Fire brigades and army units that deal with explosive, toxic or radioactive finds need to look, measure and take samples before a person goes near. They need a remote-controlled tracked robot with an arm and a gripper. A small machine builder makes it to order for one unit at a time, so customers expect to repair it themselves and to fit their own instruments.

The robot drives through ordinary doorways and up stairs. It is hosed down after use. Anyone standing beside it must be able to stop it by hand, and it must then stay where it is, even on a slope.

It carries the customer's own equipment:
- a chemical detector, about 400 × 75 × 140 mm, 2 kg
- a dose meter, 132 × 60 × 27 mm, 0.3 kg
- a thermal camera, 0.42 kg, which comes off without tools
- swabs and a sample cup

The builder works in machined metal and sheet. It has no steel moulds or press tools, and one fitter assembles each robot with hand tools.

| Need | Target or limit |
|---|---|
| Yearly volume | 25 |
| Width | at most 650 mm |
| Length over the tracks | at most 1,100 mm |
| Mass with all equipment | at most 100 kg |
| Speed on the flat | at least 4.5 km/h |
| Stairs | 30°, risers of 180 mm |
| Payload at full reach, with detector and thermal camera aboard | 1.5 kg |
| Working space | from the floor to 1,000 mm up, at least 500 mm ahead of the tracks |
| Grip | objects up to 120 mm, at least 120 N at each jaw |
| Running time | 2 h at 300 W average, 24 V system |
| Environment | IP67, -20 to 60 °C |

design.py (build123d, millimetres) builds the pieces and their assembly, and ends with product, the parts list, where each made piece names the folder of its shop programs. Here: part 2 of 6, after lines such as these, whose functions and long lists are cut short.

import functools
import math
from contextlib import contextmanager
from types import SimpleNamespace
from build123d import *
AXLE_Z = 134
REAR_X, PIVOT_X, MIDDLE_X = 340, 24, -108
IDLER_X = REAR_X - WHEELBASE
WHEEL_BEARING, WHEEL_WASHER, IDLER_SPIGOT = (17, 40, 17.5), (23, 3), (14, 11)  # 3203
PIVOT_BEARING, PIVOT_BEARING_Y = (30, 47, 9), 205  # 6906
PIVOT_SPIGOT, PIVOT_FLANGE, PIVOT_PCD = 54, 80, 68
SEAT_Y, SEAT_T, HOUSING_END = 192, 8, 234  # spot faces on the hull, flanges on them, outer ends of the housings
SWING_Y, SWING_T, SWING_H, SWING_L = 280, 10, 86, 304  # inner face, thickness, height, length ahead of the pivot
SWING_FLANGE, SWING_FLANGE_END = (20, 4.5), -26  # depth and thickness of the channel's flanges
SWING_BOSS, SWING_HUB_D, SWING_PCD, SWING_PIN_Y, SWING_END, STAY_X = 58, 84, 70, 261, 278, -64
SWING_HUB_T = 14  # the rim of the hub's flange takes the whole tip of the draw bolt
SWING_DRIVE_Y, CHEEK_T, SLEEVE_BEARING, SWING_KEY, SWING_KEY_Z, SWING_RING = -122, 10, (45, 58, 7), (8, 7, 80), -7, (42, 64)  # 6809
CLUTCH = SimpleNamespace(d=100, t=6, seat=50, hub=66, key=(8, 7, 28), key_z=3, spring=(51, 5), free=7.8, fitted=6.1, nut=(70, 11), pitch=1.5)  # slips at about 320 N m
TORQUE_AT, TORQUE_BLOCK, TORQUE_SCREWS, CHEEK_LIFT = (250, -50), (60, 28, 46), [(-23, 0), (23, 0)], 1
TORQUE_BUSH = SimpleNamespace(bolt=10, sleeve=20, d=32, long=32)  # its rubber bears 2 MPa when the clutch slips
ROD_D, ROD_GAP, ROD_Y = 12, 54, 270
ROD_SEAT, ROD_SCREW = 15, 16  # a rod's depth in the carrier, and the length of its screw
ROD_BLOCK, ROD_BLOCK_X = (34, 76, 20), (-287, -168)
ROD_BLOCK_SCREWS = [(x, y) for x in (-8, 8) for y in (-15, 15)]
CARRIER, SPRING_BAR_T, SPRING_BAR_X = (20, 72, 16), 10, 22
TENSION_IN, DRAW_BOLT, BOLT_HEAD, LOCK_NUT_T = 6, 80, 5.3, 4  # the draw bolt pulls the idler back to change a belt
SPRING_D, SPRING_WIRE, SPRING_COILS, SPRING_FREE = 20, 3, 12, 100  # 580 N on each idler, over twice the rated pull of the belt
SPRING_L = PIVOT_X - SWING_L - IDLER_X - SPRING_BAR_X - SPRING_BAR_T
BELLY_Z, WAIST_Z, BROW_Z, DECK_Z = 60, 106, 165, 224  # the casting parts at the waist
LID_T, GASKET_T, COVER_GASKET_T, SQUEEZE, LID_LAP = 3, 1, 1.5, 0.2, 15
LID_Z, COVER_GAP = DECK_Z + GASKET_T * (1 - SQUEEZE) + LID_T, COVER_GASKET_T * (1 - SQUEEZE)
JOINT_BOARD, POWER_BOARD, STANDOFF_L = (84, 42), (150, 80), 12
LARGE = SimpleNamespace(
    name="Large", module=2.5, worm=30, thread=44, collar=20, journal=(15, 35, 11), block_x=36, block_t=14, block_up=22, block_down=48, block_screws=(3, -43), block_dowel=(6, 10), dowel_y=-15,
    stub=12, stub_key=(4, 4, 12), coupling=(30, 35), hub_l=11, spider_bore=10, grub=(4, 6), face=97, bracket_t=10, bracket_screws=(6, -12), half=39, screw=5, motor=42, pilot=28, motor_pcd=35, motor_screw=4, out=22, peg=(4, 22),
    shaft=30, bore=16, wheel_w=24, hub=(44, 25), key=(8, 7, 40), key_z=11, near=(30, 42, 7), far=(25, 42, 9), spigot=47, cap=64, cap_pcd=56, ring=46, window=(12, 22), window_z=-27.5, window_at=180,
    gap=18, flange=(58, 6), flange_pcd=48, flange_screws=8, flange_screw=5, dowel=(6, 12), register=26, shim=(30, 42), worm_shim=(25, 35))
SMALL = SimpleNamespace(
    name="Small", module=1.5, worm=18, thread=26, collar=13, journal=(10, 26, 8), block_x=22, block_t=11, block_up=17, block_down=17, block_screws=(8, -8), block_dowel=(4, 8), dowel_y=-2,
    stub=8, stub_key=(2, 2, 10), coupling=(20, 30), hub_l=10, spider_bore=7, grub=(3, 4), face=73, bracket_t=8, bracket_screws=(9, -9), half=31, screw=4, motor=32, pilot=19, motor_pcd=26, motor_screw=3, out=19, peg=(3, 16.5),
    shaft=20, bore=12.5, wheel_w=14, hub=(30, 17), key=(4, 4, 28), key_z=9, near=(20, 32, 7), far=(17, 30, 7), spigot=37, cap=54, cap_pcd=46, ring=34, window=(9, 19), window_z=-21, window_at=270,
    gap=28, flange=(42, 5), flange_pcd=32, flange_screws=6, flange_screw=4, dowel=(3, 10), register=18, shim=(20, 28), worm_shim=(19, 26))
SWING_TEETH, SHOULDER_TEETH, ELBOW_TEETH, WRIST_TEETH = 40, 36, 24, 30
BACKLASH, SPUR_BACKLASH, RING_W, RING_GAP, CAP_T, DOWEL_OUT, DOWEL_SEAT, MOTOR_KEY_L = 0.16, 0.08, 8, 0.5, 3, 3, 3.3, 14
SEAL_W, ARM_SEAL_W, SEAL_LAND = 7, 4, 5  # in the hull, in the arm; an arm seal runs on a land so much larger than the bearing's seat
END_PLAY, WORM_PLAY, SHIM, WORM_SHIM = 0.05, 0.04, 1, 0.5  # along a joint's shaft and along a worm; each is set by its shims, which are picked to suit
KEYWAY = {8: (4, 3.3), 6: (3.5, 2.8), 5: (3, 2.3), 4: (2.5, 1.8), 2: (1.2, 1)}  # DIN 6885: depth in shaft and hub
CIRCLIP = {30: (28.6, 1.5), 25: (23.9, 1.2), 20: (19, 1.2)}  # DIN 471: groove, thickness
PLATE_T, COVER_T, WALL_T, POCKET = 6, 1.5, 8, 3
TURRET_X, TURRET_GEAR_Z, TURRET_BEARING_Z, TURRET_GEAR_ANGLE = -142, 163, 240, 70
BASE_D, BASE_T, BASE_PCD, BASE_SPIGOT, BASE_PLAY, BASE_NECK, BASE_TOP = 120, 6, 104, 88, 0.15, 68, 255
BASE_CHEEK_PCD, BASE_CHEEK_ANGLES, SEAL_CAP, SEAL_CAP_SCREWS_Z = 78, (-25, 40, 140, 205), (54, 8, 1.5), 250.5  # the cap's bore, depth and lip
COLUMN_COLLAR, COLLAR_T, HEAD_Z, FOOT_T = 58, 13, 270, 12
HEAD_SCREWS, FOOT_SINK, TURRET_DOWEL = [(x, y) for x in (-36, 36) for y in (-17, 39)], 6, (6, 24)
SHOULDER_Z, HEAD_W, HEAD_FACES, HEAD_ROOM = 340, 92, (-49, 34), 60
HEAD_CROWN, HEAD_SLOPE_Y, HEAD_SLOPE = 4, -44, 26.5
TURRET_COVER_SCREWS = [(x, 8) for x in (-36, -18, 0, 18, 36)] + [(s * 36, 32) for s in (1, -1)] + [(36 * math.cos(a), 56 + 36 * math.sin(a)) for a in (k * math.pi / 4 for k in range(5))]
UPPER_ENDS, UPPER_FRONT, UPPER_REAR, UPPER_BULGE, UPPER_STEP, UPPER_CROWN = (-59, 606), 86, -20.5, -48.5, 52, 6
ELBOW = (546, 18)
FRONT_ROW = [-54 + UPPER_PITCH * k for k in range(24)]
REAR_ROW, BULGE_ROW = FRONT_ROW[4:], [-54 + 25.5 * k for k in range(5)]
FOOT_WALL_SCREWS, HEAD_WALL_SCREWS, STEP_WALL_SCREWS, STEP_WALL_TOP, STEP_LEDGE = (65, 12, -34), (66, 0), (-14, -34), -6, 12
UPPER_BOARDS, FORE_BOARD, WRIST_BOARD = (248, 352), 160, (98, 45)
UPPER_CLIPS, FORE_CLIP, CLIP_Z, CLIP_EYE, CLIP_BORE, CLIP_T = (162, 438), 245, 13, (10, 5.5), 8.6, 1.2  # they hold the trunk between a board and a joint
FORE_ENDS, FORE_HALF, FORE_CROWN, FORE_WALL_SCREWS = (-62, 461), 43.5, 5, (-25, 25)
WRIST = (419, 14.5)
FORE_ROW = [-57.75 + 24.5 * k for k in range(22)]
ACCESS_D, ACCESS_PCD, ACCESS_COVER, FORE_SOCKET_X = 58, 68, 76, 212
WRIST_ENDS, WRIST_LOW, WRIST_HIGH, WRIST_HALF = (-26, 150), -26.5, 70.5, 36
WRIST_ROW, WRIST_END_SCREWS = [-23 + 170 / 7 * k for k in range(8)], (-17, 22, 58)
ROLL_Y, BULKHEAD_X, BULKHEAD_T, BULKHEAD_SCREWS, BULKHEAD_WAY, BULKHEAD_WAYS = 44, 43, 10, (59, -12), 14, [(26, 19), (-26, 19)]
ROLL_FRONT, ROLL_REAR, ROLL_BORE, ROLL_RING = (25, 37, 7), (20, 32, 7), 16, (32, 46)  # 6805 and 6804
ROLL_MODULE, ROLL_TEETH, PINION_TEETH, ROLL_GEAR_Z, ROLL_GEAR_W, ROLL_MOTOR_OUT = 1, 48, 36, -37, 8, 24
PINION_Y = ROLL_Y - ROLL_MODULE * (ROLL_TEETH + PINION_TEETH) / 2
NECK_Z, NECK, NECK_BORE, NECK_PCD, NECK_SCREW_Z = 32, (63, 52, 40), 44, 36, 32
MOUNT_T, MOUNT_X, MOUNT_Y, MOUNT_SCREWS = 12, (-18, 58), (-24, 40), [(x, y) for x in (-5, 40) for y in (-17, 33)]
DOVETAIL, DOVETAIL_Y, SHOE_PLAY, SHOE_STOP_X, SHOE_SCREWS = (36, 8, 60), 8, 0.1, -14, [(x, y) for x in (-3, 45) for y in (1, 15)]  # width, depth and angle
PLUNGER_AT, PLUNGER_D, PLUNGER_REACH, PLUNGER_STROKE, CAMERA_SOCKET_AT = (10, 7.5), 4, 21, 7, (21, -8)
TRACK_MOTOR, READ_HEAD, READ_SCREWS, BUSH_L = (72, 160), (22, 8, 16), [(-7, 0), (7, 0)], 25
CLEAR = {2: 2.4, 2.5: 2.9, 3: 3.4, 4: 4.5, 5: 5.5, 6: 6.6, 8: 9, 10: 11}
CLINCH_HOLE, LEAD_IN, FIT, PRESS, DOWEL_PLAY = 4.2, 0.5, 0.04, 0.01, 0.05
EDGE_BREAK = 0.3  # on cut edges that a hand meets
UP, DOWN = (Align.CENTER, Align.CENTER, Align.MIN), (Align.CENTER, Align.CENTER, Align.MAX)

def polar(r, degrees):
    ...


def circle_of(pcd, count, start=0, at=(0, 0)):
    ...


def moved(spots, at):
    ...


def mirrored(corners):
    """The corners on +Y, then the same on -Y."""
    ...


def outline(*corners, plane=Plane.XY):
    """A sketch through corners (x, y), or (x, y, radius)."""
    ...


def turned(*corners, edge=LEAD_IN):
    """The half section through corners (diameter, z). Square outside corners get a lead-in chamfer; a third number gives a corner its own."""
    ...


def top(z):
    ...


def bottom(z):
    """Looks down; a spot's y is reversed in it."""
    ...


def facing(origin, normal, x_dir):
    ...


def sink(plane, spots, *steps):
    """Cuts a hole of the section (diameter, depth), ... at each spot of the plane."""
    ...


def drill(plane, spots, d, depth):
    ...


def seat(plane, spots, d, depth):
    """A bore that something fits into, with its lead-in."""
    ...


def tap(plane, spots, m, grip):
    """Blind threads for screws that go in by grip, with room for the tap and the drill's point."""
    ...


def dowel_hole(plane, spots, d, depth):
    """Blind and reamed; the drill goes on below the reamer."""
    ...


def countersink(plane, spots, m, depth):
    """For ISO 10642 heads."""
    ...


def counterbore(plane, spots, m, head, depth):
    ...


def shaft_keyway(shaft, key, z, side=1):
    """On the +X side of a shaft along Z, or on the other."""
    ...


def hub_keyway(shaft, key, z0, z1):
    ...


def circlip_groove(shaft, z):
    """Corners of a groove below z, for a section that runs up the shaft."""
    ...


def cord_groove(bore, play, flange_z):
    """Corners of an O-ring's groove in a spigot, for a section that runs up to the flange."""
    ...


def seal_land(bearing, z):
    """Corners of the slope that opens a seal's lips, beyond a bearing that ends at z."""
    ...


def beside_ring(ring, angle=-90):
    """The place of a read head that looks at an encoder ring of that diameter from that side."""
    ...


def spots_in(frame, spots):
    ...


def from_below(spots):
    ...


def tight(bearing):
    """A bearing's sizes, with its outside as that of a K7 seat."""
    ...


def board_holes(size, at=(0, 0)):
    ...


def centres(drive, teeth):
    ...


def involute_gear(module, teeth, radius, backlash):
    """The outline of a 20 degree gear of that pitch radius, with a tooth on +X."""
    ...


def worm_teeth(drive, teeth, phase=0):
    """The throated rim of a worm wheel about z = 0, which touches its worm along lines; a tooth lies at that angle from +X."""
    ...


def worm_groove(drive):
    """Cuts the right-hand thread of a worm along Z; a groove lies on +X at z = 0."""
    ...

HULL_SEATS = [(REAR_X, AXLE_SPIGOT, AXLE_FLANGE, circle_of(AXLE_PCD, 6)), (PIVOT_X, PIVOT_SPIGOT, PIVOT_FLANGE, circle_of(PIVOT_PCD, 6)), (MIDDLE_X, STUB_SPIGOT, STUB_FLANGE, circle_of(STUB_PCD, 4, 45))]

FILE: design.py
# ================================================================ swing arms
def make_pivot_housing():
    outer, stop = tight(PIVOT_BEARING)[1], PIVOT_BEARING_Y + PIVOT_BEARING[2]
    with BuildPart() as housing:
        revolve(turned((outer, SEAT_Y - 10), (PIVOT_SPIGOT - FIT, SEAT_Y - 10), *cord_groove(PIVOT_SPIGOT, FIT, SEAT_Y), (PIVOT_FLANGE, SEAT_Y), (PIVOT_FLANGE, SEAT_Y + SEAT_T), (56, SEAT_Y + SEAT_T),
                       (56, HOUSING_END), (outer, HOUSING_END), (outer, HOUSING_END - SEAL_W), (outer - 5, HOUSING_END - SEAL_W), (outer - 5, stop), (outer, stop)), Axis.Z)
        drill(top(SEAT_Y + SEAT_T), HULL_SEATS[1][3], CLEAR[5], SEAT_T)
    return housing.part


CHEEK_END = LARGE.half + CHEEK_T  # from the swing wheel's middle
SLEEVE_ENDS = (-CHEEK_END - 6 - RING_W, CHEEK_END)


def make_cross_shaft():
    """Joins both swing arms; +Z is to the left. Hardened and ground for its seals, which a slope at each end leads on."""
    d, wheel = LARGE.shaft, -SWING_DRIVE_Y
    with BuildPart() as shaft:
        revolve(turned((LARGE.bore, -SWING_END, 0), (d - 3, -SWING_END), (d, 3 - SWING_END), *circlip_groove(d, CIRCLIP[d][1] + 0.1 - PIVOT_BEARING_Y), *circlip_groove(d, wheel + SLEEVE_ENDS[0]),
                       (d, SWING_END - 3), (d - 3, SWING_END), (LARGE.bore, SWING_END, 0)), Axis.Z)
        shaft_keyway(d, SWING_KEY, wheel + SWING_KEY_Z)
        drill(facing((d / 2, 0, 0), (1, 0, 0), (0, 0, 1)), [(s * SWING_PIN_Y, 0) for s in (1, -1)], 8, d)
    return shaft.part


def make_swing_hub():
    """z = 0 lies on the swing plate's inner face."""
    sleeve, floor = SWING_PIN_Y - 8 - SWING_Y, SWING_END + 1 - SWING_Y
    with BuildPart() as hub:
        revolve(turned((LARGE.shaft + 0.02, sleeve), (42, sleeve), (42, -SWING_HUB_T), (SWING_HUB_D, -SWING_HUB_T), (SWING_HUB_D, 0), (SWING_BOSS - FIT, 0), (SWING_BOSS - FIT, SWING_T + 3, 0), (0, SWING_T + 3), (0, floor), (LARGE.shaft + 0.02, floor)), Axis.Z)
        drill(top(SWING_T + 3), circle_of(SWING_BOSS, 24, 7.5), 4, 3)  # the notched rim
        drill(top(0), circle_of(SWING_PCD, 8), 5, SWING_HUB_T)
        drill(facing((21, 0, SWING_PIN_Y - SWING_Y), (1, 0, 0), (0, 0, 1)), [(0, 0)], 8, 42)
    return hub.part


def make_swing_plate():
    """A channel, open toward the hull: its flanges take the belt's pull, which acts inboard of the web."""
    deep, t = SWING_FLANGE
    with BuildPart() as plate:
        extrude(outline(*mirrored([(-SWING_L, SWING_H / 2), (0, SWING_H / 2)])), amount=SWING_T)
        Cylinder(SWING_H / 2, SWING_T, align=UP)
        with Locations(*[(-SWING_L, s * (SWING_H - t) / 2) for s in (1, -1)]):
            Box(SWING_L + SWING_FLANGE_END, t, deep, align=(Align.MIN, Align.CENTER, Align.MAX))
        fillet(plate.edges().filter_by(Axis.Z).group_by(Axis.X)[0].filter_by(lambda edge: edge.length > deep + 1), 2)
        for face in (0, -1):
            chamfer(plate.edges().group_by(Axis.Z)[face], EDGE_BREAK)
        seat(bottom(0), [(0, 0)], SWING_BOSS, SWING_T)
        countersink(top(SWING_T), circle_of(SWING_PCD, 8) + [spot for x in ROD_BLOCK_X for spot in moved(ROD_BLOCK_SCREWS, (x, 0))], 5, SWING_T)
        drill(top(SWING_T), [(STAY_X, 0)], 5, SWING_T)
    return plate.part


def make_hub_guard():
    """The bright keyhole plate over the right hub."""
    with BuildPart() as guard:
        with BuildSketch():
            Circle(SWING_H / 2 - 2)
            with Locations((-55, 0)):
                SlotCenterToCenter(110, 34)
            fillet(vertices().filter_by(lambda v: -40 < v.X < -30), 20)
            Circle(SWING_BOSS / 2 + 0.5, mode=Mode.SUBTRACT)
        extrude(amount=3)
        drill(top(3), [(STAY_X, 0)], CLEAR[5], 3)
    return guard.part


def across_rods(x):
    return facing((x, 0, 0), (1, 0, 0), (0, 1, 0))


RODS = [(s * ROD_GAP / 2, 0) for s in (1, -1)]


def make_rod_block():
    with BuildPart() as block:
        Box(*ROD_BLOCK)
        seat(across_rods(ROD_BLOCK[0] / 2), RODS, ROD_D + 2, ROD_BLOCK[0])
        tap(top(ROD_BLOCK[2] / 2), ROD_BLOCK_SCREWS, 5, 10)
    return block.part


def make_idler_carrier():
    with BuildPart() as carrier:
        Box(*CARRIER)
        seat(across_rods(CARRIER[0] / 2), RODS, ROD_D, ROD_SEAT)
        countersink(facing((-CARRIER[0] / 2, 0, 0), (-1, 0, 0), (0, 1, 0)), RODS, 5, CARRIER[0] - ROD_SEAT)
        seat(bottom(-CARRIER[2] / 2), [(0, 0)], IDLER_SPIGOT[0] + 0.02, IDLER_SPIGOT[1])
        countersink(top(CARRIER[2] / 2), [(0, 0)], 6, CARRIER[2])
    return carrier.part


def make_spring_bar():
    """Lies along X, with the rods along Z. One bears on the springs, and one carries the draw bolt."""
    with BuildPart() as bar:
        with BuildSketch():
            RectangleRounded(CARRIER[1], CARRIER[2], 2)
        extrude(amount=SPRING_BAR_T)
        drill(top(SPRING_BAR_T), RODS, ROD_D + 0.2, SPRING_BAR_T)
        drill(top(SPRING_BAR_T), [(0, 0)], 8, SPRING_BAR_T)
    return bar.part


# Along the rods, from the idler. The draw bolt ends the idler's travel: its tip meets the swing hub, its head the rear block.
DRAW_BOLT_X = PIVOT_X - SWING_HUB_D / 2 - TENSION_IN - DRAW_BOLT - IDLER_X
DRAW_BAR_X = DRAW_BOLT_X + LOCK_NUT_T + 1
TENSION_OUT = round(DRAW_BOLT_X - BOLT_HEAD - (PIVOT_X + ROD_BLOCK_X[1] + ROD_BLOCK[0] / 2 - IDLER_X), 1)
ROD_CLIPS = (DRAW_BAR_X - 1.1, DRAW_BAR_X + SPRING_BAR_T)  # they hold the draw bolt's bar

def make_tension_rod():
    """Hardened and ground: two of them carry all loads of an idler. z = 0 lies on the idler's axis."""
    d, start, end = ROD_D - FIT, CARRIER[0] / 2 - ROD_SEAT, ROD_CLIPS[1] + 5
    with BuildPart() as rod:
        revolve(turned((0, start), (d, start), *[c for z in ROD_CLIPS for c in ((d, z, 0), (9, z), (9, z + 1.15), (d, z + 1.15, 0))], (d, end), (0, end)), Axis.Z)
        tap(bottom(start), [(0, 0)], 5, ROD_SCREW + ROD_SEAT - CARRIER[0])
    return rod.part


def make_track_spring():
    return sleeve(SPRING_D - 2 * SPRING_WIRE, SPRING_D, SPRING_L, 0)


def sleeve(bore, outer, length, edge=0.3):
    with BuildPart() as tube:
        revolve(turned((bore, 0), (outer, 0), (outer, length), (bore, length), edge=edge), Axis.Z)
    return tube.part


# ================================================================ worm drives
def jaw_gap(drive):
    """The coupling's jaws and spider lie between the ends of the two shafts."""
    return drive.coupling[1] - 2 * drive.hub_l


def worm_end(drive):
    return drive.face - drive.out - jaw_gap(drive)


def stub_key_z(drive):
    return worm_end(drive) - 0.5 - drive.stub_key[2] / 2


def key_top(drive):
    """Where a set screw bears on the key of a worm or a motor."""
    return drive.stub / 2 - KEYWAY[drive.stub_key[0]][0] + drive.stub_key[1]


def grub_depth(drive, d):
    """From the outside of a hub of that diameter through to its bore."""
    return (d - drive.stub) / 2 + 0.5


def make_worm(drive):
    """Runs in grease; +Z points to the motor."""
    d, outer, wide = drive.journal
    tip, shoulder, end, tail = drive.worm + 2 * drive.module, drive.block_x, drive.block_x + wide, worm_end(drive)
    d += PRESS
    with BuildPart() as shaft:
        revolve(turned((0, -end), (d, -end), (d, -shoulder), (drive.collar, -shoulder), (drive.collar, -drive.thread / 2), (tip, -drive.thread / 2, 0), (tip, drive.thread / 2, 0), (drive.collar, drive.thread / 2),
                       (drive.collar, shoulder), (d, shoulder), (d, end), (drive.stub, end), (drive.stub, tail), (0, tail)), Axis.Z)
        shaft_keyway(drive.stub, drive.stub_key, stub_key_z(drive))
        worm_groove(drive)
    return shaft.part


def make_worm_wheel(drive, teeth):
    """Its hub gives the key its length."""
    d, end = drive.hub
    long = end + drive.wheel_w / 2
    with BuildPart() as wheel:
        add(worm_teeth(drive, teeth))
        Cylinder(d / 2, end, align=UP)
        sink(top(end), [(0, 0)], (drive.shaft + 1, 0), (drive.shaft + 0.02, 0.5), (drive.shaft + 0.02, long - 0.5), (drive.shaft + 1, long))
        hub_keyway(drive.shaft, drive.key, end - long, end)
    return wheel.part


def make_swing_wheel():
    """It has no key: the clutch grips its faces."""
    with BuildPart() as wheel:
        add(worm_teeth(LARGE, SWING_TEETH))
        seat(top(LARGE.wheel_w / 2), [(0, 0)], CLUTCH.hub, LARGE.wheel_w)
    return wheel.part


def pegs(drive):
    return [(s * drive.peg[1], 0) for s in (1, -1)]


def worm_hood(drive):
    """Keeps the grease at the mesh and the cables from it. It lies along the worm between the blocks, open toward the wheel at -Y."""
    bore, (peg, reach), half = drive.worm + 2 * drive.module + 2, drive.peg, drive.block_x - 0.2
    with BuildPart() as hood:
        with BuildSketch():
            Circle(bore / 2 + 1.5)
            SlotCenterToCenter(2 * reach, peg + 2)
            Circle(bore / 2, mode=Mode.SUBTRACT)
            Rectangle(drive.wheel_w + 2, bore, align=(Align.CENTER, Align.MAX), mode=Mode.SUBTRACT)
            split(bisect_by=Plane.XZ.offset(drive.worm / 2 - 0.4 * drive.module), keep=Keep.BOTTOM)
        extrude(amount=half, both=True)
        with Locations(*pegs(drive)):
            Cylinder(peg / 2 - 0.15, 2 * half + 5)
    return hood.part


def make_large_worm_hood():
    return worm_hood(LARGE)


def make_small_worm_hood():
    return worm_hood(SMALL)


def edge_threads(half, heights, z, m, grip):
    """Threads in both edges of a cross piece, for the screws through the side plates."""
    for s in (1, -1):
        tap(facing((s * half, 0, z), (s, 0, 0), (0, 1, 0)), [(y, 0) for y in heights], m, grip)


def worm_block(drive):
    """Stands across the link on the worm's axis; the bearing goes in at z = 0. The large one straddles the wheel. A dowel in each edge takes the worm's thrust."""
    d, outer, wide = tight(drive.journal)
    half, up, down, floor = drive.half, drive.block_up, drive.block_down, wide + WORM_SHIM + WORM_PLAY / 2
    legs = [(half - 13, -down), (half - 13, -23, 6), (13 - half, -23, 6), (13 - half, -down)] if down > up else []
    with BuildPart() as block:
        extrude(outline((-half, up), (half, up), (half, -down), *legs, (-half, -down)), amount=drive.block_t)
        sink(bottom(0), [(0, 0)], (outer + 1, 0), (outer, 0.5), (outer, floor), (outer - 6, floor), (outer - 6, drive.block_t))
        sink(bottom(0), pegs(drive), (drive.peg[0], 0), (drive.peg[0], 3), (0, 3 + 0.3 * drive.peg[0]))
        edge_threads(half, drive.block_screws, drive.block_t / 2, drive.screw, 6)
        for s in (1, -1):
            dowel_hole(block_edge(drive, s), [(0, 0)], drive.block_dowel[0] - 2 * PRESS, drive.block_dowel[1] - DOWEL_OUT)
    return block.part


def block_edge(drive, s):
    return facing((s * drive.half, drive.dowel_y, drive.block_t / 2), (s, 0, 0), (0, 1, 0))


def make_large_worm_block():
    return worm_block(LARGE)


def make_small_worm_block():
    return worm_block(SMALL)


def motor_bracket(drive):
    with BuildPart() as bracket:
        Box(2 * drive.half, drive.motor + 2, drive.bracket_t, align=UP)
        seat(top(drive.bracket_t), [(0, 0)], drive.pilot + FIT, drive.bracket_t)
        countersink(bottom(0), circle_of(drive.motor_pcd, 4, 45), drive.motor_screw, drive.bracket_t)
        edge_threads(drive.half, drive.bracket_screws, drive.bracket_t / 2, drive.screw, 6)
    return bracket.part


def make_large_motor_bracket():
    return motor_bracket(LARGE)


def make_small_motor_bracket():
    return motor_bracket(SMALL)


def drive_screws(drive, teeth):
    """Where the screws of both blocks and the bracket pass through a side plate, in the drive's frame."""
    y = centres(drive, teeth)
    return [(s * (drive.block_x + drive.block_t / 2), y + h) for s in (1, -1) for h in drive.block_screws] + [(drive.face - drive.bracket_t / 2, y + h) for h in drive.bracket_screws]


def mesh_travel(drive):
    """How far the worm is drawn off to clear the rim of its wheel."""
    return 2.4 * drive.module


def block_dowels(drive, teeth, off=0):
    """Where the blocks' dowels stand in the drive's frame, with the worm so far off its mesh."""
    return [(s * (drive.block_x + drive.block_t / 2), centres(drive, teeth) + drive.dowel_y + off) for s in (1, -1)]


def dowel_slots(drive, teeth):
    """In them the dowels slide until the worm meshes."""
    with BuildSketch() as slots:
        with Locations(*block_dowels(drive, teeth, mesh_travel(drive) / 2)):
            SlotCenterToCenter(mesh_travel(drive), drive.block_dowel[0] + 0.02, rotation=90)
    return slots.sketch


def block_holes(drive, teeth, t, slotted, at=(0, 0), turn=(1, 1)):
    """Cuts the holes for blocks and bracket in a side plate whose outer face is up; turn says which way the drive's X and Y run."""
    laid = lambda spots: moved([(x * turn[0], y * turn[1]) for x, y in spots], at)
    countersink(top(t), laid(drive_screws(drive, teeth)), drive.screw, t)
    if slotted:
        extrude(Pos(*at) * Rot(0, 0, 90 - 90 * turn[1]) * dowel_slots(drive, teeth), amount=DOWEL_SEAT, mode=Mode.SUBTRACT)
    else:
        seat(bottom(0), from_below(laid(block_dowels(drive, teeth))), drive.block_dowel[0] + 0.02, DOWEL_SEAT)


def drive_holes(drive, teeth, near, at=(0, 0), turn=(1, 1)):
    """All that a joint needs in a side plate. The near one carries the read head, whose threads the seal flange covers."""
    block_holes(drive, teeth, PLATE_T, near, at, turn)
    seat(top(PLATE_T), [at], drive.spigot, PLATE_T)
    drill(top(PLATE_T), circle_of(drive.cap_pcd, 6, at=at), 3, PLATE_T)
    if near:
        drill(top(PLATE_T), spots_in(Pos(*at) * beside_ring(drive.ring, -90 * turn[1]), READ_SCREWS), 3, PLATE_T)


def shaft_foot(drive):
    """Corners of a joint shaft from its far end up past the wheel's circlip."""
    step = -drive.half - PLATE_T - 1
    return [(drive.bore, step - drive.far[2]), (drive.far[0], step - drive.far[2]), (drive.far[0], step), (drive.shaft, step), *circlip_groove(drive.shaft, -drive.wheel_w / 2 - SHIM)]


def window_plane(drive):
    """On the shaft's bore, looking out where the cables and their plugs leave it."""
    way = Vector(1, 0, 0).rotate(Axis.Z, drive.window_at)
    return facing(way * drive.bore / 2 + Vector(0, 0, drive.window_z), way, (0, 0, 1))


def shaft_cuts(drive):
    shaft_keyway(drive.shaft, drive.key, drive.key_z)
    with BuildSketch(window_plane(drive).offset(-drive.bore / 2)) as window:
        SlotOverall(drive.window[1], drive.window[0])
    extrude(window.sketch, amount=drive.shaft, mode=Mode.SUBTRACT)


def window_wall(drive):
    """The length of the window that is closed all round."""
    return math.floor(math.sqrt(drive.shaft**2 - drive.window[0]**2) / 2 - drive.bore / 2)


def joint_shaft(drive):
    """Hollow; its flange carries the next link. z = 0 is the wheel's middle."""
    face, (flange, t) = drive.half + PLATE_T + drive.gap, drive.flange
    with BuildPart() as shaft:
        revolve(turned(*shaft_foot(drive), *seal_land(drive.near, drive.half + drive.near[2]), (drive.shaft + SEAL_LAND, face - t), (flange, face - t), (flange, face),
                       (drive.register - FIT, face), (drive.register - FIT, face + 3), (drive.bore, face + 3)), Axis.Z)
        shaft_cuts(drive)
        drill(top(face), flange_screws(drive), drive.flange_screw, t)
        flange_dowels(top(face), drive, t, -2 * PRESS)
    return shaft.part


def flange_screws(drive):
    return circle_of(drive.flange_pcd, drive.flange_screws, 180 / drive.flange_screws)


def flange_dowels(plane, drive, depth, play=DOWEL_PLAY):
    """Two reamed holes, whose pins clock the link and carry its torque."""
    drill(plane, circle_of(drive.flange_pcd, 2), drive.dowel[0] + play, depth)


def make_large_joint_shaft():
    return joint_shaft(LARGE)


def make_small_joint_shaft():
    return joint_shaft(SMALL)


FLANGE_END = 10  # of a seal flange, from the plate's outer face


def seal_flange(drive):
    """Holds the near bearing and the seal; z = 0 lies on the plate's outer face."""
    d, outer, wide = tight(drive.near)
    end = FLANGE_END
    with BuildPart() as flange:
        revolve(turned((outer, -PLATE_T), (drive.spigot - FIT, -PLATE_T), (drive.spigot - FIT, 0), (drive.cap, 0), (drive.cap, CAP_T), (drive.spigot, CAP_T), (drive.spigot, end), (outer, end),
                       (outer, end - ARM_SEAL_W), (outer - 4, end - ARM_SEAL_W), (outer - 4, wide - PLATE_T), (outer, wide - PLATE_T)), Axis.Z)
        countersink(top(CAP_T), circle_of(drive.cap_pcd, 6), 3, CAP_T)
    return flange.part


def make_large_seal_flange():
    return seal_flange(LARGE)


def make_small_seal_flange():
    return seal_flange(SMALL)


def joint_cap(drive):
    """Holds the far bearing; z = 0 lies on the plate's outer face."""
    d, outer, wide = tight(drive.far)
    with BuildPart() as cap:
        revolve(turned((outer, -5), (drive.spigot - FIT, -5), (drive.spigot - FIT, 0), (drive.cap, 0), (drive.cap, CAP_T), (drive.spigot, CAP_T), (drive.spigot, wide + 5, 1), (0, wide + 5),
                       (0, wide + 2.5), (outer - 5, wide + 2.5), (outer - 5, wide + 1), (outer, wide + 1)), Axis.Z)
        countersink(top(CAP_T), circle_of(drive.cap_pcd, 6), 3, CAP_T)
    return cap.part


def make_large_joint_cap():
    return joint_cap(LARGE)


def make_small_joint_cap():
    return joint_cap(SMALL)


def spacer(drive, reach):
    """From the shim on the encoder ring to the near bearing, which begins reach from the wheel's middle."""
    return sleeve(drive.shaft + 0.2, drive.shaft + 4, reach - drive.hub[1] - RING_W - SHIM - END_PLAY)


def make_large_spacer():
    return spacer(LARGE, LARGE.half)


def make_small_spacer():
    return spacer(SMALL, SMALL.half)


def make_long_spacer():
    return spacer(LARGE, TURRET_BEARING_Z - TURRET_GEAR_Z)


def make_swing_spacer():
    """From the shim on the sleeve to the hull's left bearing."""
    return sleeve(LARGE.shaft + 0.2, LARGE.shaft + 4, PIVOT_BEARING_Y + SWING_DRIVE_Y - SLEEVE_ENDS[1] - SHIM - END_PLAY)


CLUTCH_FACE = LARGE.wheel_w / 2 + CLUTCH.t
CLUTCH_THREAD = (CLUTCH_FACE + 4, LARGE.half - 0.1)


def make_swing_sleeve():
    """Keyed on the cross shaft, it carries the whole gear; its flange is one face of the clutch."""
    (start, end), (low, high), d, seat_d = SLEEVE_ENDS, CLUTCH_THREAD, SLEEVE_BEARING[0] + PRESS, CLUTCH.seat
    bore, ring, half = LARGE.shaft + FIT, SWING_RING[0] - FIT, LARGE.wheel_w / 2
    with BuildPart() as sleeve:
        revolve(turned((bore, start), (ring, start), (ring, start + RING_W), (d, start + RING_W), (d, -high), (seat_d, -high), (seat_d, -CLUTCH_FACE), (CLUTCH.d, -CLUTCH_FACE), (CLUTCH.d, -half), (seat_d, -half),
                       (seat_d, low - 3, 0), (seat_d - 2.4, low - 3), (seat_d - 2.4, low), (seat_d, low, 0), (seat_d, high, 1), (d, high), (d, end), (bore, end)), Axis.Z)
        hub_keyway(LARGE.shaft, SWING_KEY, start, end)
        shaft_keyway(seat_d, CLUTCH.key, CLUTCH.key_z, -1)
    return sleeve.part


def make_clutch_plate():
    """Slides on its key; the wheel rides on its hub, and the disc spring presses it on."""
    bore, half = CLUTCH.seat + 2.5 * FIT, LARGE.wheel_w / 2
    with BuildPart() as plate:
        revolve(turned((bore, 1 - half), (CLUTCH.hub - FIT, 1 - half), (CLUTCH.hub - FIT, half), (CLUTCH.d, half), (CLUTCH.d, CLUTCH_FACE, 0), (bore, CLUTCH_FACE)), Axis.Z)
        hub_keyway(CLUTCH.seat, CLUTCH.key, -half, CLUTCH_FACE)
    return plate.part


def other_hand(part):
    with BuildPart() as piece:
        add(part.mirror(Plane.XY))
    return piece.part


def swing_cheek(outer):
    """Rides on the sleeve by a bearing. Its foot stands on the belly only until the cross shaft lifts it; the outer one's arm holds the gear against turning."""
    d, bore, wide = tight(SLEEVE_BEARING)
    foot, head, (x, y) = BELLY_Z + CHEEK_LIFT - AXLE_Z, centres(LARGE, SWING_TEETH) + LARGE.block_up, TORQUE_AT
    arm = [(LARGE.face, foot, 20), (x + 18, y - 17, 15), (x + 18, y + 15, 15), (LARGE.face, 0, 20)] if outer else [(LARGE.face, foot, 4)]
    with BuildPart() as cheek:
        extrude(outline((-52, foot, 4), *arm, (LARGE.face, head, 4), (-52, head, 4)), amount=CHEEK_T)
        extrude(outline((-38, -60, 8), (83, -60, 8), (83, 36, 8), (58, 36, 8), (58, 4, 8), (42, 4, 8), (42, -42, 8), (-38, -42, 8)), amount=CHEEK_T, mode=Mode.SUBTRACT)
        sink(bottom(0), [(0, 0)], (bore + 1, 0), (bore, 0.5), (bore, wide), (bore - 4, wide), (bore - 4, CHEEK_T))
        block_holes(LARGE, SWING_TEETH, CHEEK_T, not outer)
        if outer:
            countersink(top(CHEEK_T), [TORQUE_AT], TORQUE_BUSH.bolt, CHEEK_T)
        else:
            tap(top(CHEEK_T), spots_in(beside_ring(SWING_RING[1]), READ_SCREWS), 3, 4)
    return cheek.part


def make_outer_swing_cheek():
    return swing_cheek(True)


def make_inner_swing_cheek():
    return other_hand(swing_cheek(False))


TORQUE_BUSH_Z = AXLE_Z + TORQUE_AT[1] - BELLY_Z


def make_torque_block():
    """Stands on the belly, and holds the bush to which the torque arm is bolted."""
    with BuildPart() as block:
        Box(*TORQUE_BLOCK, align=UP)
        seat(facing((0, -TORQUE_BLOCK[1] / 2, TORQUE_BUSH_Z), (0, -1, 0), (1, 0, 0)), [(0, 0)], TORQUE_BUSH.d, TORQUE_BLOCK[1])
        tap(bottom(0), TORQUE_SCREWS, 6, 12)
    return block.part


def turret_cheek():
    head = centres(LARGE, ELBOW_TEETH) + LARGE.block_up
    return outline((-52, -38, 14), (45, -38, 14), (LARGE.face, 22, 6), (LARGE.face, head, 4), (-52, head, 4))


def make_lower_turret_cheek():
    with BuildPart() as cheek:
        extrude(turret_cheek(), amount=PLATE_T)
        drive_holes(LARGE, ELBOW_TEETH, False)
    return cheek.part


BASE_CHEEK_SCREWS = [polar(BASE_CHEEK_PCD / 2, angle) for angle in BASE_CHEEK_ANGLES]


def make_upper_turret_cheek():
    """A fork: it slides onto the turret base's register as its worm goes into mesh."""
    with BuildPart() as cheek:
        extrude(turret_cheek(), amount=PLATE_T)
        drill(top(PLATE_T), [(0, 0)], LARGE.spigot, PLATE_T)
        extrude(outline((-LARGE.spigot / 2, 0), (-LARGE.spigot / 2 - 2, -40), (LARGE.spigot / 2 + 2, -40), (LARGE.spigot / 2, 0)), amount=PLATE_T, mode=Mode.SUBTRACT)
        block_holes(LARGE, ELBOW_TEETH, PLATE_T, False)
        countersink(bottom(0), from_below(BASE_CHEEK_SCREWS), 5, PLATE_T)
        drill(top(PLATE_T), spots_in(beside_ring(LARGE.ring, 180), READ_SCREWS), 3, PLATE_T)
    return other_hand(cheek.part)


# ================================================================ turret
BASE_FOOT, TURRET_DOWEL_IN = TURRET_GEAR_Z + LARGE.half + PLATE_T, (TURRET_DOWEL[1] - FOOT_T) / 2


def make_turret_base():
    """z counts from the floor."""
    d, outer, wide = tight(LARGE.near)
    stop, neck, step = TURRET_BEARING_Z + wide, SEAL_CAP[0] - 2 * FIT, BASE_TOP - SEAL_CAP[1] - 0.2
    with BuildPart() as base:
        revolve(turned((outer, BASE_FOOT - 4), (LARGE.spigot - FIT, BASE_FOOT - 4), (LARGE.spigot - FIT, BASE_FOOT), (BASE_SPIGOT - BASE_PLAY, BASE_FOOT), *cord_groove(BASE_SPIGOT, BASE_PLAY, DECK_Z), (BASE_D, DECK_Z), (BASE_D, DECK_Z + BASE_T, 1),
                       (BASE_NECK, DECK_Z + BASE_T), (BASE_NECK, step, 1), (neck, step), (neck, BASE_TOP), (outer, BASE_TOP), (outer, BASE_TOP - ARM_SEAL_W), (outer - 4, BASE_TOP - ARM_SEAL_W),
                       (outer - 4, stop), (outer, stop)), Axis.Z)
        drill(top(DECK_Z + BASE_T), circle_of(BASE_PCD, 6), CLEAR[6], BASE_T)
        tap(bottom(BASE_FOOT), spots_in(Rot(0, 0, -TURRET_GEAR_ANGLE), BASE_CHEEK_SCREWS), 5, 10)
        for plane in round_the_cap(neck):
            tap(plane, [(0, 0)], 3, 3)
    return base.part


def round_the_cap(d):
    return [facing((x, y, SEAL_CAP_SCREWS_Z), (x, y, 0), (0, 0, 1)) for x, y in circle_of(d, 6)]


def make_seal_cap():
    """Holds the turret's seal down and shields it from grit; z counts from the floor."""
    bore, deep, lip = SEAL_CAP
    eye = LARGE.shaft + SEAL_LAND + 2
    with BuildPart() as cap:
        revolve(turned((bore, BASE_TOP - deep), (COLUMN_COLLAR, BASE_TOP - deep), (COLUMN_COLLAR, BASE_TOP + lip), (eye, BASE_TOP + lip), (eye, BASE_TOP), (bore, BASE_TOP), edge=0.3), Axis.Z)
        for plane in round_the_cap(COLUMN_COLLAR):
            drill(plane, [(0, 0)], CLEAR[3], 4)
    return cap.part


def make_turret_column():
    """Its collar has the screws of the other joint flanges, and two dowels that go on through the foot into the head."""
    face, land = HEAD_Z - TURRET_GEAR_Z, LARGE.shaft + SEAL_LAND
    with BuildPart() as column:
        revolve(turned(*shaft_foot(LARGE), *seal_land(LARGE.near, TURRET_BEARING_Z + LARGE.near[2] - TURRET_GEAR_Z), (land, face - COLLAR_T), (COLUMN_COLLAR, face - COLLAR_T), (COLUMN_COLLAR, face),
                       (LARGE.register - FIT, face), (LARGE.register - FIT, face + FOOT_T + 3), (LARGE.bore, face + FOOT_T + 3)), Axis.Z)
        shaft_cuts(LARGE)
        tap(top(face), flange_screws(LARGE), 5, 7)
        dowel_hole(top(face), circle_of(LARGE.flange_pcd, 2), TURRET_DOWEL[0] - 2 * PRESS, TURRET_DOWEL_IN)
    return column.part


HEAD_SLANT = Plane(Pos(0, HEAD_SLOPE_Y, HEAD_FACES[1]) * Rot(-HEAD_SLOPE, 0, 0))
HEAD_SOLE = HEAD_Z + FOOT_T - SHOULDER_Z
HEAD_FOOT, HEAD_FRONT = facing((0, HEAD_SOLE, 0), (0, -1, 0), (1, 0, 0)), facing((-HEAD_W / 2, 0, -11), (-1, 0, 0), (0, 0, 1))
HEAD_RECESS, FOOT_NOTCHES = 5, [(y, 0) for y in (HEAD_FACES[0] + 11, HEAD_FACES[1] - 11)]


def head_recess():
    return outline((-8, -54, 2.5), (8, -54, 2.5), (8, -14, 1), (12.5, -14, 2.5), (12.5, 10, 2.5), (-12.5, 10, 2.5), (-12.5, -14, 2.5), (-8, -14, 1), plane=HEAD_FRONT)


def make_turret_head():
    """About the shoulder's axis. The slanted opening gives the driver a way to the shoulder flange."""
    far, near = HEAD_FACES
    with BuildPart() as head:
        with BuildSketch(top(far)):
            with Locations((0, HEAD_CROWN)):
                Circle(HEAD_W / 2)
            add(outline((-HEAD_W / 2, HEAD_CROWN), (-HEAD_W / 2, HEAD_SOLE), (HEAD_W / 2, HEAD_SOLE), (HEAD_W / 2, HEAD_CROWN)))
        extrude(amount=near - far)
        split(bisect_by=HEAD_SLANT, keep=Keep.BOTTOM)
        drill(top(near), [(0, 0)], HEAD_ROOM, near - far - 10)
        seat(bottom(far), [(0, 0)], LARGE.register, 10)
        drill(bottom(far), flange_screws(LARGE), CLEAR[5], 10)
        flange_dowels(bottom(far), LARGE, 10)
        seat(HEAD_FOOT, [(0, 0)], LARGE.register, 4)
        drill(HEAD_FOOT, [(0, 0)], LARGE.bore + 2, -HEAD_SOLE)
        tap(HEAD_FOOT, from_below(HEAD_SCREWS), 6, 13)
        dowel_hole(HEAD_FOOT, circle_of(LARGE.flange_pcd, 2), TURRET_DOWEL[0] + DOWEL_PLAY, TURRET_DOWEL_IN + 1)
        tap(HEAD_SLANT, TURRET_COVER_SCREWS, 3, 5)
        extrude(head_recess(), amount=-HEAD_RECESS, mode=Mode.SUBTRACT)
    return head.part


def make_turret_foot():
    """Screwed down on the column; the head's four screws lie outside the collar, where a key reaches them. Z is up and Y to the right."""
    far, near = HEAD_FACES
    with BuildPart() as foot:
        with Locations((0, -(far + near) / 2)):
            Box(HEAD_W, near - far, FOOT_T, align=UP)
        seat(bottom(0), [(0, 0)], LARGE.register, FOOT_T)
        counterbore(top(FOOT_T), flange_screws(LARGE), 5, FOOT_SINK, FOOT_T)
        flange_dowels(top(FOOT_T), LARGE, FOOT_T)
        countersink(bottom(0), from_below(HEAD_SCREWS), 6, FOOT_T)
        with BuildSketch(facing((-HEAD_W / 2, 0, FOOT_T / 2), (-1, 0, 0), (0, -1, 0))):
            with Locations(*FOOT_NOTCHES):
                RectangleRounded(10, 6, 2.5)
        extrude(amount=-3, mode=Mode.SUBTRACT)
    return foot.part


def turret_cover_outline(inset=0):
    half, foot = 41 - inset, 3 + inset
    with BuildSketch() as arch:
        with Locations((0, 56)):
            Circle(half)
        add(outline((-half, 56), (-half, foot, 3), (half, foot, 3), (half, 56)))
    return arch.sketch


def make_turret_cover():
    with BuildPart() as cover:
        extrude(turret_cover_outline(), amount=2)
        countersink(top(2), TURRET_COVER_SCREWS, 3, 2)
    return cover.part


# ================================================================ links: two side plates, end walls, and thin covers on gaskets
COVER_SCREW, GASKET_HOLE = 8, 2.9  # the gasket hugs the screws
COVER_GRIP = COVER_SCREW - COVER_T - COVER_GAP


def cover_threads(row, y, way):
    """Threads for a row of cover screws in a side plate's edge."""
    tap(facing((0, y, PLATE_T / 2), (0, way, 0), (1, 0, 0)), [(x, 0) for x in row], 3, COVER_GRIP)


def lighten(x0, x1, y0, y1, count):
    """Pockets in a side plate's inner face, with ribs between them."""
    pitch = (x1 - x0 + 6) / count
    with BuildSketch() as pockets:
        with Locations(*[(x0 - 3 + pitch * (k + 0.5), (y0 + y1) / 2) for k in range(count)]):
            RectangleRounded(pitch - 6, y1 - y0, 9)
    extrude(pockets.sketch, amount=POCKET, mode=Mode.SUBTRACT)


def cross_screws(half, count):
    """The cover screws across the end of a link, between the two rows."""
    return [(2 * half + PLATE_T) * ((k + 1) / (count + 1) - 0.5) for k in range(count)]


UPPER_WALL_SCREWS = [(UPPER_ENDS[0] + WALL_T / 2, y) for y in FOOT_WALL_SCREWS] + [(UPPER_ENDS[1] - WALL_T / 2, y) for y in HEAD_WALL_SCREWS] + [(UPPER_STEP - WALL_T / 2, y) for y in STEP_WALL_SCREWS]


def head_crown():
    """Rises toward +X from x = 0."""
    with BuildSketch() as crown:
        with BuildLine():
            ThreePointArc((0, UPPER_REAR), (UPPER_CROWN, (UPPER_REAR + UPPER_FRONT) / 2), (0, UPPER_FRONT))
            Line((0, UPPER_FRONT), (0, UPPER_REAR))
        make_face()
    return crown.sketch


def upper_arm_plate(near):
    foot, head = UPPER_ENDS
    with BuildPart() as plate:
        extrude(outline((foot, UPPER_FRONT), (foot, UPPER_BULGE), (UPPER_STEP, UPPER_BULGE), (UPPER_STEP, UPPER_REAR), (head, UPPER_REAR), (head, UPPER_FRONT)), amount=PLATE_T)
        extrude(Pos(head, 0) * head_crown(), amount=PLATE_T, dir=(0, 0, 1))
        with Locations((UPPER_STEP, UPPER_REAR - 2)):  # lets the cutter finish the sealing edge up to the step
            Cylinder(2, PLATE_T, align=UP, mode=Mode.SUBTRACT)
        lighten(108, ELBOW[0] - 108, UPPER_REAR + 9, UPPER_FRONT - 9, 3)
        drive_holes(LARGE, SHOULDER_TEETH, near)
        drive_holes(LARGE, ELBOW_TEETH, near, ELBOW, (-1, 1))
        countersink(top(PLATE_T), UPPER_WALL_SCREWS, 3, PLATE_T)
        cover_threads(FRONT_ROW, UPPER_FRONT, 1)
        cover_threads(REAR_ROW, UPPER_REAR, -1)
        cover_threads(BULGE_ROW, UPPER_BULGE, -1)
    return plate.part


def make_left_upper_arm_plate():
    return upper_arm_plate(True)


def make_right_upper_arm_plate():
    return other_hand(upper_arm_plate(False))


def end_wall(low, high, heights, edges):
    """Stands between the upper arm's plates, about z = 0; edges lists those that take cover screws as (y, way, z)."""
    with BuildPart() as wall:
        with Locations((0, (low + high) / 2)):
            Box(2 * LARGE.half, high - low, WALL_T)
        edge_threads(LARGE.half, heights, 0, 3, 6)
        for y, way, z in edges:
            tap(facing((0, y, z), (0, way, 0), (1, 0, 0)), [(x, 0) for x in cross_screws(LARGE.half, 3)], 3, COVER_GRIP)
    return wall.part


def make_foot_wall():
    z = FRONT_ROW[0] - UPPER_ENDS[0] - WALL_T / 2
    return end_wall(UPPER_BULGE, UPPER_FRONT, FOOT_WALL_SCREWS, [(UPPER_FRONT, 1, z), (UPPER_BULGE, -1, z)])


def make_head_wall():
    z = FRONT_ROW[-1] - UPPER_ENDS[1] + WALL_T / 2
    with BuildPart() as wall:
        add(end_wall(UPPER_REAR, UPPER_FRONT, HEAD_WALL_SCREWS, [(UPPER_FRONT, 1, z), (UPPER_REAR, -1, z)]))
        extrude(facing((0, 0, WALL_T / 2), (-1, 0, 0), (0, 0, 1)) * head_crown(), amount=LARGE.half, both=True)
    return wall.part


def make_step_wall():
    """Its ledge carries the end of the rear cover, and its pocket clears the shoulder wheel."""
    with BuildPart() as wall:
        add(end_wall(UPPER_BULGE, STEP_WALL_TOP, STEP_WALL_SCREWS, [(UPPER_BULGE, -1, 0)]))
        with Locations((0, (UPPER_REAR + STEP_WALL_TOP) / 2, WALL_T / 2)):
            Box(2 * LARGE.half, STEP_WALL_TOP - UPPER_REAR, STEP_LEDGE, align=UP)
        with BuildSketch(top(-WALL_T / 2)):
            with Locations((0, STEP_WALL_TOP)):
                RectangleRounded(LARGE.wheel_w + 4, 34, 4.5)
        extrude(amount=5, mode=Mode.SUBTRACT)
        tap(facing((0, UPPER_REAR, REAR_ROW[0] - UPPER_STEP + WALL_T / 2), (0, -1, 0), (1, 0, 0)), [(x, 0) for x in cross_screws(LARGE.half, 3)], 3, COVER_GRIP)
    return wall.part


def cover_screws(row, half, across):
    return [(x, s * (half + PLATE_T / 2)) for x in row for s in (1, -1)] + [(row[k], y) for k in (0, -1) for y in cross_screws(half, across)]


def link_cover(x0, x1, half, screws, boards=(), clips=(), socket=None):
    with BuildPart() as cover:
        with Locations(((x0 + x1) / 2, 0)):
            Box(x1 - x0, 2 * (half + PLATE_T), COVER_T, align=UP)
        chamfer(cover.edges().group_by(Axis.Z)[-1], EDGE_BREAK)
        drill(top(COVER_T), screws, CLEAR[3], COVER_T)
        for x in boards:
            drill(top(COVER_T), board_holes(JOINT_BOARD, (x, 0)), CLINCH_HOLE, COVER_T)
        if clips:
            drill(top(COVER_T), [(x, -CLIP_Z) for x in clips], CLINCH_HOLE, COVER_T)
        if socket:
            drill(top(COVER_T), [(socket, 0)], 16.2, COVER_T)
    return cover.part

FRONT_SCREWS, REAR_SCREWS, BULGE_SCREWS = cover_screws(FRONT_ROW, LARGE.half, 3), cover_screws(REAR_ROW, LARGE.half, 3), cover_screws(BULGE_ROW, LARGE.half, 3)
FORE_SCREWS, WRIST_SCREWS = cover_screws(FORE_ROW, SMALL.half, 2), cover_screws(WRIST_ROW, WRIST_HALF, 2)


def make_front_cover():
    return link_cover(*UPPER_ENDS, LARGE.half, FRONT_SCREWS)


def make_rear_cover():
    return link_cover(UPPER_STEP, UPPER_ENDS[1], LARGE.half, REAR_SCREWS, UPPER_BOARDS, UPPER_CLIPS)


def make_shoulder_cover():
    return link_cover(UPPER_ENDS[0], UPPER_STEP, LARGE.half, BULGE_SCREWS)


def make_forearm_top_cover():
    return link_cover(*FORE_ENDS, SMALL.half, FORE_SCREWS, [FORE_BOARD], [FORE_CLIP])


def make_forearm_bottom_cover():
    return link_cover(*FORE_ENDS, SMALL.half, FORE_SCREWS, socket=FORE_SOCKET_X)


def make_wrist_cover():
    return link_cover(*WRIST_ENDS, WRIST_HALF, WRIST_SCREWS)


def gasket(rim, opening, screws):
    with BuildPart() as seal:
        extrude(rim, amount=COVER_GASKET_T)
        extrude(opening, amount=COVER_GASKET_T, mode=Mode.SUBTRACT)
        drill(top(COVER_GASKET_T), screws, GASKET_HOLE, COVER_GASKET_T)
    return seal.part


def link_gasket(x0, x1, half, screws, walls=(WALL_T, WALL_T)):
    return gasket(outline(*mirrored([(x0, half + PLATE_T), (x1, half + PLATE_T)])), outline(*mirrored([(x0 + walls[0], half, 1), (x1 - walls[1], half, 1)])), screws)


def make_front_gasket():
    return link_gasket(*UPPER_ENDS, LARGE.half, FRONT_SCREWS)


def make_rear_gasket():
    return link_gasket(UPPER_STEP, UPPER_ENDS[1], LARGE.half, REAR_SCREWS, (STEP_LEDGE, WALL_T))


def make_shoulder_gasket():
    return link_gasket(UPPER_ENDS[0], UPPER_STEP, LARGE.half, BULGE_SCREWS)


def make_forearm_gasket():
    return link_gasket(*FORE_ENDS, SMALL.half, FORE_SCREWS)


def make_wrist_gasket():
    return link_gasket(*WRIST_ENDS, WRIST_HALF, WRIST_SCREWS, (PLATE_T, PLATE_T))


def make_turret_gasket():
    return gasket(turret_cover_outline(), turret_cover_outline(10), TURRET_COVER_SCREWS)


def make_elbow_gasket():
    return gasket(Face(Wire.make_circle(ACCESS_COVER / 2)), Face(Wire.make_circle(ACCESS_D / 2)), circle_of(ACCESS_PCD, 6))


FORE_END_SCREWS = [(x, y) for x in (FORE_ROW[0], FORE_ROW[-1]) for y in FORE_WALL_SCREWS]


def forearm_plate(near):
    rear, front = FORE_ENDS
    with BuildPart() as plate:
        with BuildSketch():
            with BuildLine():
                for x, way in ((rear, -1), (front, 1)):
                    ThreePointArc((x, -FORE_HALF), (x + way * FORE_CROWN, 0), (x, FORE_HALF))
                    Line((rear, way * FORE_HALF), (front, way * FORE_HALF))
            make_face()
        extrude(amount=PLATE_T)
        lighten(46, WRIST[0] - 82, 9 - FORE_HALF, FORE_HALF - 9, 3)
        drive_holes(SMALL, WRIST_TEETH, near, WRIST, (-1, -1))
        countersink(top(PLATE_T), FORE_END_SCREWS, 3, PLATE_T)
        for way in (1, -1):
            cover_threads(FORE_ROW, way * FORE_HALF, way)
        if near:
            drill(top(PLATE_T), [(0, 0)], ACCESS_D, PLATE_T)
            drill(top(PLATE_T), circle_of(ACCESS_PCD, 6), 3, PLATE_T)
        else:
            seat(top(PLATE_T), [(0, 0)], LARGE.register, PLATE_T)
            drill(top(PLATE_T), flange_screws(LARGE), CLEAR[5], PLATE_T)
            flange_dowels(top(PLATE_T), LARGE, PLATE_T)
    return plate.part


def make_left_forearm_plate():
    return forearm_plate(True)


def make_right_forearm_plate():
    return other_hand(forearm_plate(False))


def make_forearm_end():
    """Crowned on +Z; z = 0 is the line of its screws."""
    edge = FORE_ENDS[1] - FORE_ROW[-1]
    with BuildPart() as wall:
        with BuildSketch(Plane.YZ):
            with BuildLine():
                ThreePointArc((-FORE_HALF, edge), (0, edge + FORE_CROWN), (FORE_HALF, edge))
                Polyline((FORE_HALF, edge), (FORE_HALF, edge - WALL_T), (-FORE_HALF, edge - WALL_T), (-FORE_HALF, edge))
            make_face()
        extrude(amount=SMALL.half, both=True)
        edge_threads(SMALL.half, FORE_WALL_SCREWS, 0, 3, 6)
        for way in (1, -1):
            tap(facing((0, way * FORE_HALF, 0), (0, way, 0), (1, 0, 0)), [(x, 0) for x in cross_screws(SMALL.half, 2)], 3, COVER_GRIP)
    return wall.part


def make_elbow_cover():
    with BuildPart() as cover:
        Cylinder(ACCESS_COVER / 2, 2, align=UP)
        drill(top(2), circle_of(ACCESS_PCD, 6), CLEAR[3], 2)
    return cover.part


# ================================================================ wrist
def wrist_plate(near):
    front, rear = WRIST_ENDS[0] + PLATE_T, WRIST_ENDS[1] - PLATE_T
    with BuildPart() as plate:
        extrude(outline((front, WRIST_LOW), (rear, WRIST_LOW), (rear, WRIST_HIGH), (front, WRIST_HIGH)), amount=PLATE_T)
        cover_threads(WRIST_ROW[1:-1], WRIST_HIGH, 1)
        cover_threads(WRIST_ROW[1:-1], WRIST_LOW, -1)
        for x, way in ((front, -1), (rear, 1)):
            tap(facing((x, 0, PLATE_T / 2), (way, 0, 0), (0, 1, 0)), [(y, 0) for y in WRIST_END_SCREWS], 3, 6)
        countersink(top(PLATE_T), [(BULKHEAD_X + BULKHEAD_T / 2, y) for y in BULKHEAD_SCREWS[:2 - near]], 4, PLATE_T)
        drill(top(PLATE_T), board_holes(JOINT_BOARD, WRIST_BOARD), CLINCH_HOLE, PLATE_T)
        if near:
            drill(top(PLATE_T), MOUNT_SCREWS, 4, PLATE_T)
        else:
            seat(top(PLATE_T), [(0, 0)], SMALL.register, PLATE_T)
            drill(top(PLATE_T), flange_screws(SMALL), CLEAR[4], PLATE_T)
            flange_dowels(top(PLATE_T), SMALL, PLATE_T)
    return plate.part


def make_left_wrist_plate():
    return wrist_plate(True)


def make_right_wrist_plate():
    return other_hand(wrist_plate(False))


WRIST_WALL_SCREWS = [(s * (WRIST_HALF + PLATE_T / 2), y) for s in (1, -1) for y in WRIST_END_SCREWS]


def wrist_wall():
    """Closes one end of the wrist box; z = 0 is its outer face."""
    with BuildPart() as wall:
        with Locations((0, (WRIST_LOW + WRIST_HIGH) / 2)):
            Box(2 * (WRIST_HALF + PLATE_T), WRIST_HIGH - WRIST_LOW, PLATE_T, align=DOWN)
        drill(top(0), WRIST_WALL_SCREWS, 3.2, PLATE_T)
        for y, way in ((WRIST_HIGH, 1), (WRIST_LOW, -1)):
            tap(facing((0, y, -PLATE_T / 2), (0, way, 0), (1, 0, 0)), [(z, 0) for x, z in WRIST_SCREWS if x == WRIST_ROW[0]], 3, COVER_GRIP)
    return wall.part


def make_wrist_rear_wall():
    with BuildPart() as wall:
        add(wrist_wall())
        drill(top(0), [CAMERA_SOCKET_AT], 16.2, PLATE_T)
    return wall.part


GREASE_SCREWS, ROLL_BOSS = circle_of(25, 4, 45), 14
ROLL_HEAD = Pos(0, ROLL_Y, -ROLL_BOSS) * beside_ring(ROLL_RING[1], 0)


def make_wrist_front_wall():
    d, outer, wide = tight(ROLL_FRONT)
    with BuildPart() as wall:
        add(wrist_wall())
        with Locations((0, ROLL_Y, -PLATE_T)):
            Cylinder(outer / 2 + 3.5, ROLL_BOSS - PLATE_T, align=DOWN)
        with BuildSketch(top(-PLATE_T)):  # the read head's pad
            with Locations((ROLL_HEAD.position.X / 2, ROLL_Y)):
                RectangleRounded(ROLL_HEAD.position.X + 10, outer + 7, 5)
            split(bisect_by=Plane.YZ)
        extrude(amount=PLATE_T - ROLL_BOSS)
        sink(top(0), [(0, ROLL_Y)], (outer + 1, 0), (outer, 0.5), (outer, ARM_SEAL_W), (outer - 4, ARM_SEAL_W), (outer - 4, ROLL_BOSS - wide), (outer, ROLL_BOSS - wide), (outer, ROLL_BOSS - 0.5), (outer + 1, ROLL_BOSS))
        tap(bottom(-ROLL_BOSS), from_below(spots_in(ROLL_HEAD, READ_SCREWS)), 3, 4)
        drill(top(0), [(0, PINION_Y)], 16, PLATE_T)
        drill(top(0), moved(GREASE_SCREWS, (0, PINION_Y)), 2.5, PLATE_T)
    return wall.part


def make_grease_cover():
    with BuildPart() as cover:
        revolve(turned((0, 0), (32, 0), (32, 2), (18, 2), (18, 5), (0, 5)), Axis.Z)
        drill(top(2), GREASE_SCREWS, CLEAR[2.5], 2)
    return cover.part


def make_wrist_bulkhead():
    """Carries the roll motor and the roll shaft's rear bearing; +Z is forward."""
    d, outer, wide = tight(ROLL_REAR)
    with BuildPart() as wall:
        with Locations((0, (WRIST_LOW + WRIST_HIGH) / 2)):
            Box(2 * WRIST_HALF, WRIST_HIGH - WRIST_LOW - 1, BULKHEAD_T, align=DOWN)
        sink(top(0), [(0, ROLL_Y)], (outer + 1, 0), (outer, 0.5), (outer, wide), (outer - 4, wide), (outer - 4, BULKHEAD_T))
        sink(bottom(-BULKHEAD_T), [(0, -PINION_Y)], (SMALL.pilot + FIT + 1, 0), (SMALL.pilot + FIT, 0.5), (SMALL.pilot + FIT, 3), (12, 3), (12, BULKHEAD_T))
        counterbore(top(0), circle_of(SMALL.motor_pcd, 4, 45, (0, PINION_Y)), 3, 3.5, BULKHEAD_T)
        drill(top(0), BULKHEAD_WAYS, BULKHEAD_WAY, BULKHEAD_T)
        edge_threads(WRIST_HALF, BULKHEAD_SCREWS, -BULKHEAD_T / 2, 4, 6)
    return wall.part


ROLL_KEY, ROLL_KEY_Z, ROLL_BEARING_Z = (5, 5, 16), ROLL_GEAR_Z + 10, -WRIST_ENDS[0] - ROLL_BOSS
ROLL_HUB, ROLL_RING_Z = ROLL_BEARING_Z - ROLL_GEAR_Z - END_PLAY, ROLL_BEARING_Z - 6 - RING_W


def make_roll_shaft():
    """z counts forward from the wrist's axis."""
    d, end = ROLL_FRONT[0], -BULKHEAD_X - ROLL_REAR[2]
    with BuildPart() as shaft:
        revolve(turned((ROLL_BORE, end), (ROLL_REAR[0], end), (ROLL_REAR[0], -BULKHEAD_X), (d, -BULKHEAD_X), *circlip_groove(d, ROLL_GEAR_Z - SHIM), *seal_land(ROLL_FRONT, ROLL_BEARING_Z + ROLL_FRONT[2]),
                       (d + SEAL_LAND, NECK_Z - 5), (NECK_PCD + 8, NECK_Z - 5), (NECK_PCD + 8, NECK_Z), (20 - FIT, NECK_Z), (20 - FIT, NECK_Z + 3), (ROLL_BORE, NECK_Z + 3)), Axis.Z)
        shaft_keyway(d, ROLL_KEY, ROLL_KEY_Z)
        drill(top(NECK_Z), circle_of(NECK_PCD, 6), 3, 5)
    return shaft.part


def make_roll_gear():
    """Its hub carries the encoder ring, and reaches to the front bearing."""
    d = ROLL_FRONT[0]
    with BuildPart() as gear:
        extrude(involute_gear(ROLL_MODULE, ROLL_TEETH, ROLL_MODULE * ROLL_TEETH / 2, SPUR_BACKLASH), amount=ROLL_GEAR_W)
        Cylinder(ROLL_RING[0] / 2 + 1.5, ROLL_RING_Z - ROLL_GEAR_Z, align=UP)
        revolve(turned((0, 0), (ROLL_RING[0] - FIT, 0), (ROLL_RING[0] - FIT, ROLL_HUB), (0, ROLL_HUB)), Axis.Z)
        sink(top(ROLL_HUB), [(0, 0)], (d + 1, 0), (d + 0.02, 0.5), (d + 0.02, ROLL_HUB - 0.5), (d + 1, ROLL_HUB))
        hub_keyway(d, ROLL_KEY, 0, ROLL_HUB)
    return gear.part


def make_roll_pinion():
    with BuildPart() as gear:
        extrude(involute_gear(ROLL_MODULE, PINION_TEETH, ROLL_MODULE * PINION_TEETH / 2, SPUR_BACKLASH), amount=ROLL_GEAR_W)
        Cylinder(8.5, 5.5, align=DOWN)
        sink(top(ROLL_GEAR_W), [(0, 0)], (9, 0), (8.02, 0.5), (8.02, ROLL_GEAR_W + 5), (9, ROLL_GEAR_W + 5.5))
        hub_keyway(SMALL.stub, SMALL.stub_key, -5.5, ROLL_GEAR_W)
        drill(facing((8.5, 0, -2.75), (1, 0, 0), (0, 0, 1)), [(0, 0)], 3, grub_depth(SMALL, 17))
    return gear.part


GROOVE_Z, SHOE_TOP = MOUNT_T - DOVETAIL[1], MOUNT_T + 0.3
PLUNGER = facing((PLUNGER_AT[0], MOUNT_Y[1], PLUNGER_AT[1]), (0, 1, 0), (1, 0, 0))


def dovetail(play, high):
    """The section of the mount's groove, from its floor up to that height."""
    half = lambda z: DOVETAIL[0] / 2 - play / 2 - (z - GROOVE_Z) / math.tan(math.radians(DOVETAIL[2]))
    return outline(*[(DOVETAIL_Y + s * half(z), z) for s, z in ((-1, GROOVE_Z), (1, GROOVE_Z), (1, high), (-1, high))], plane=Plane.YZ)
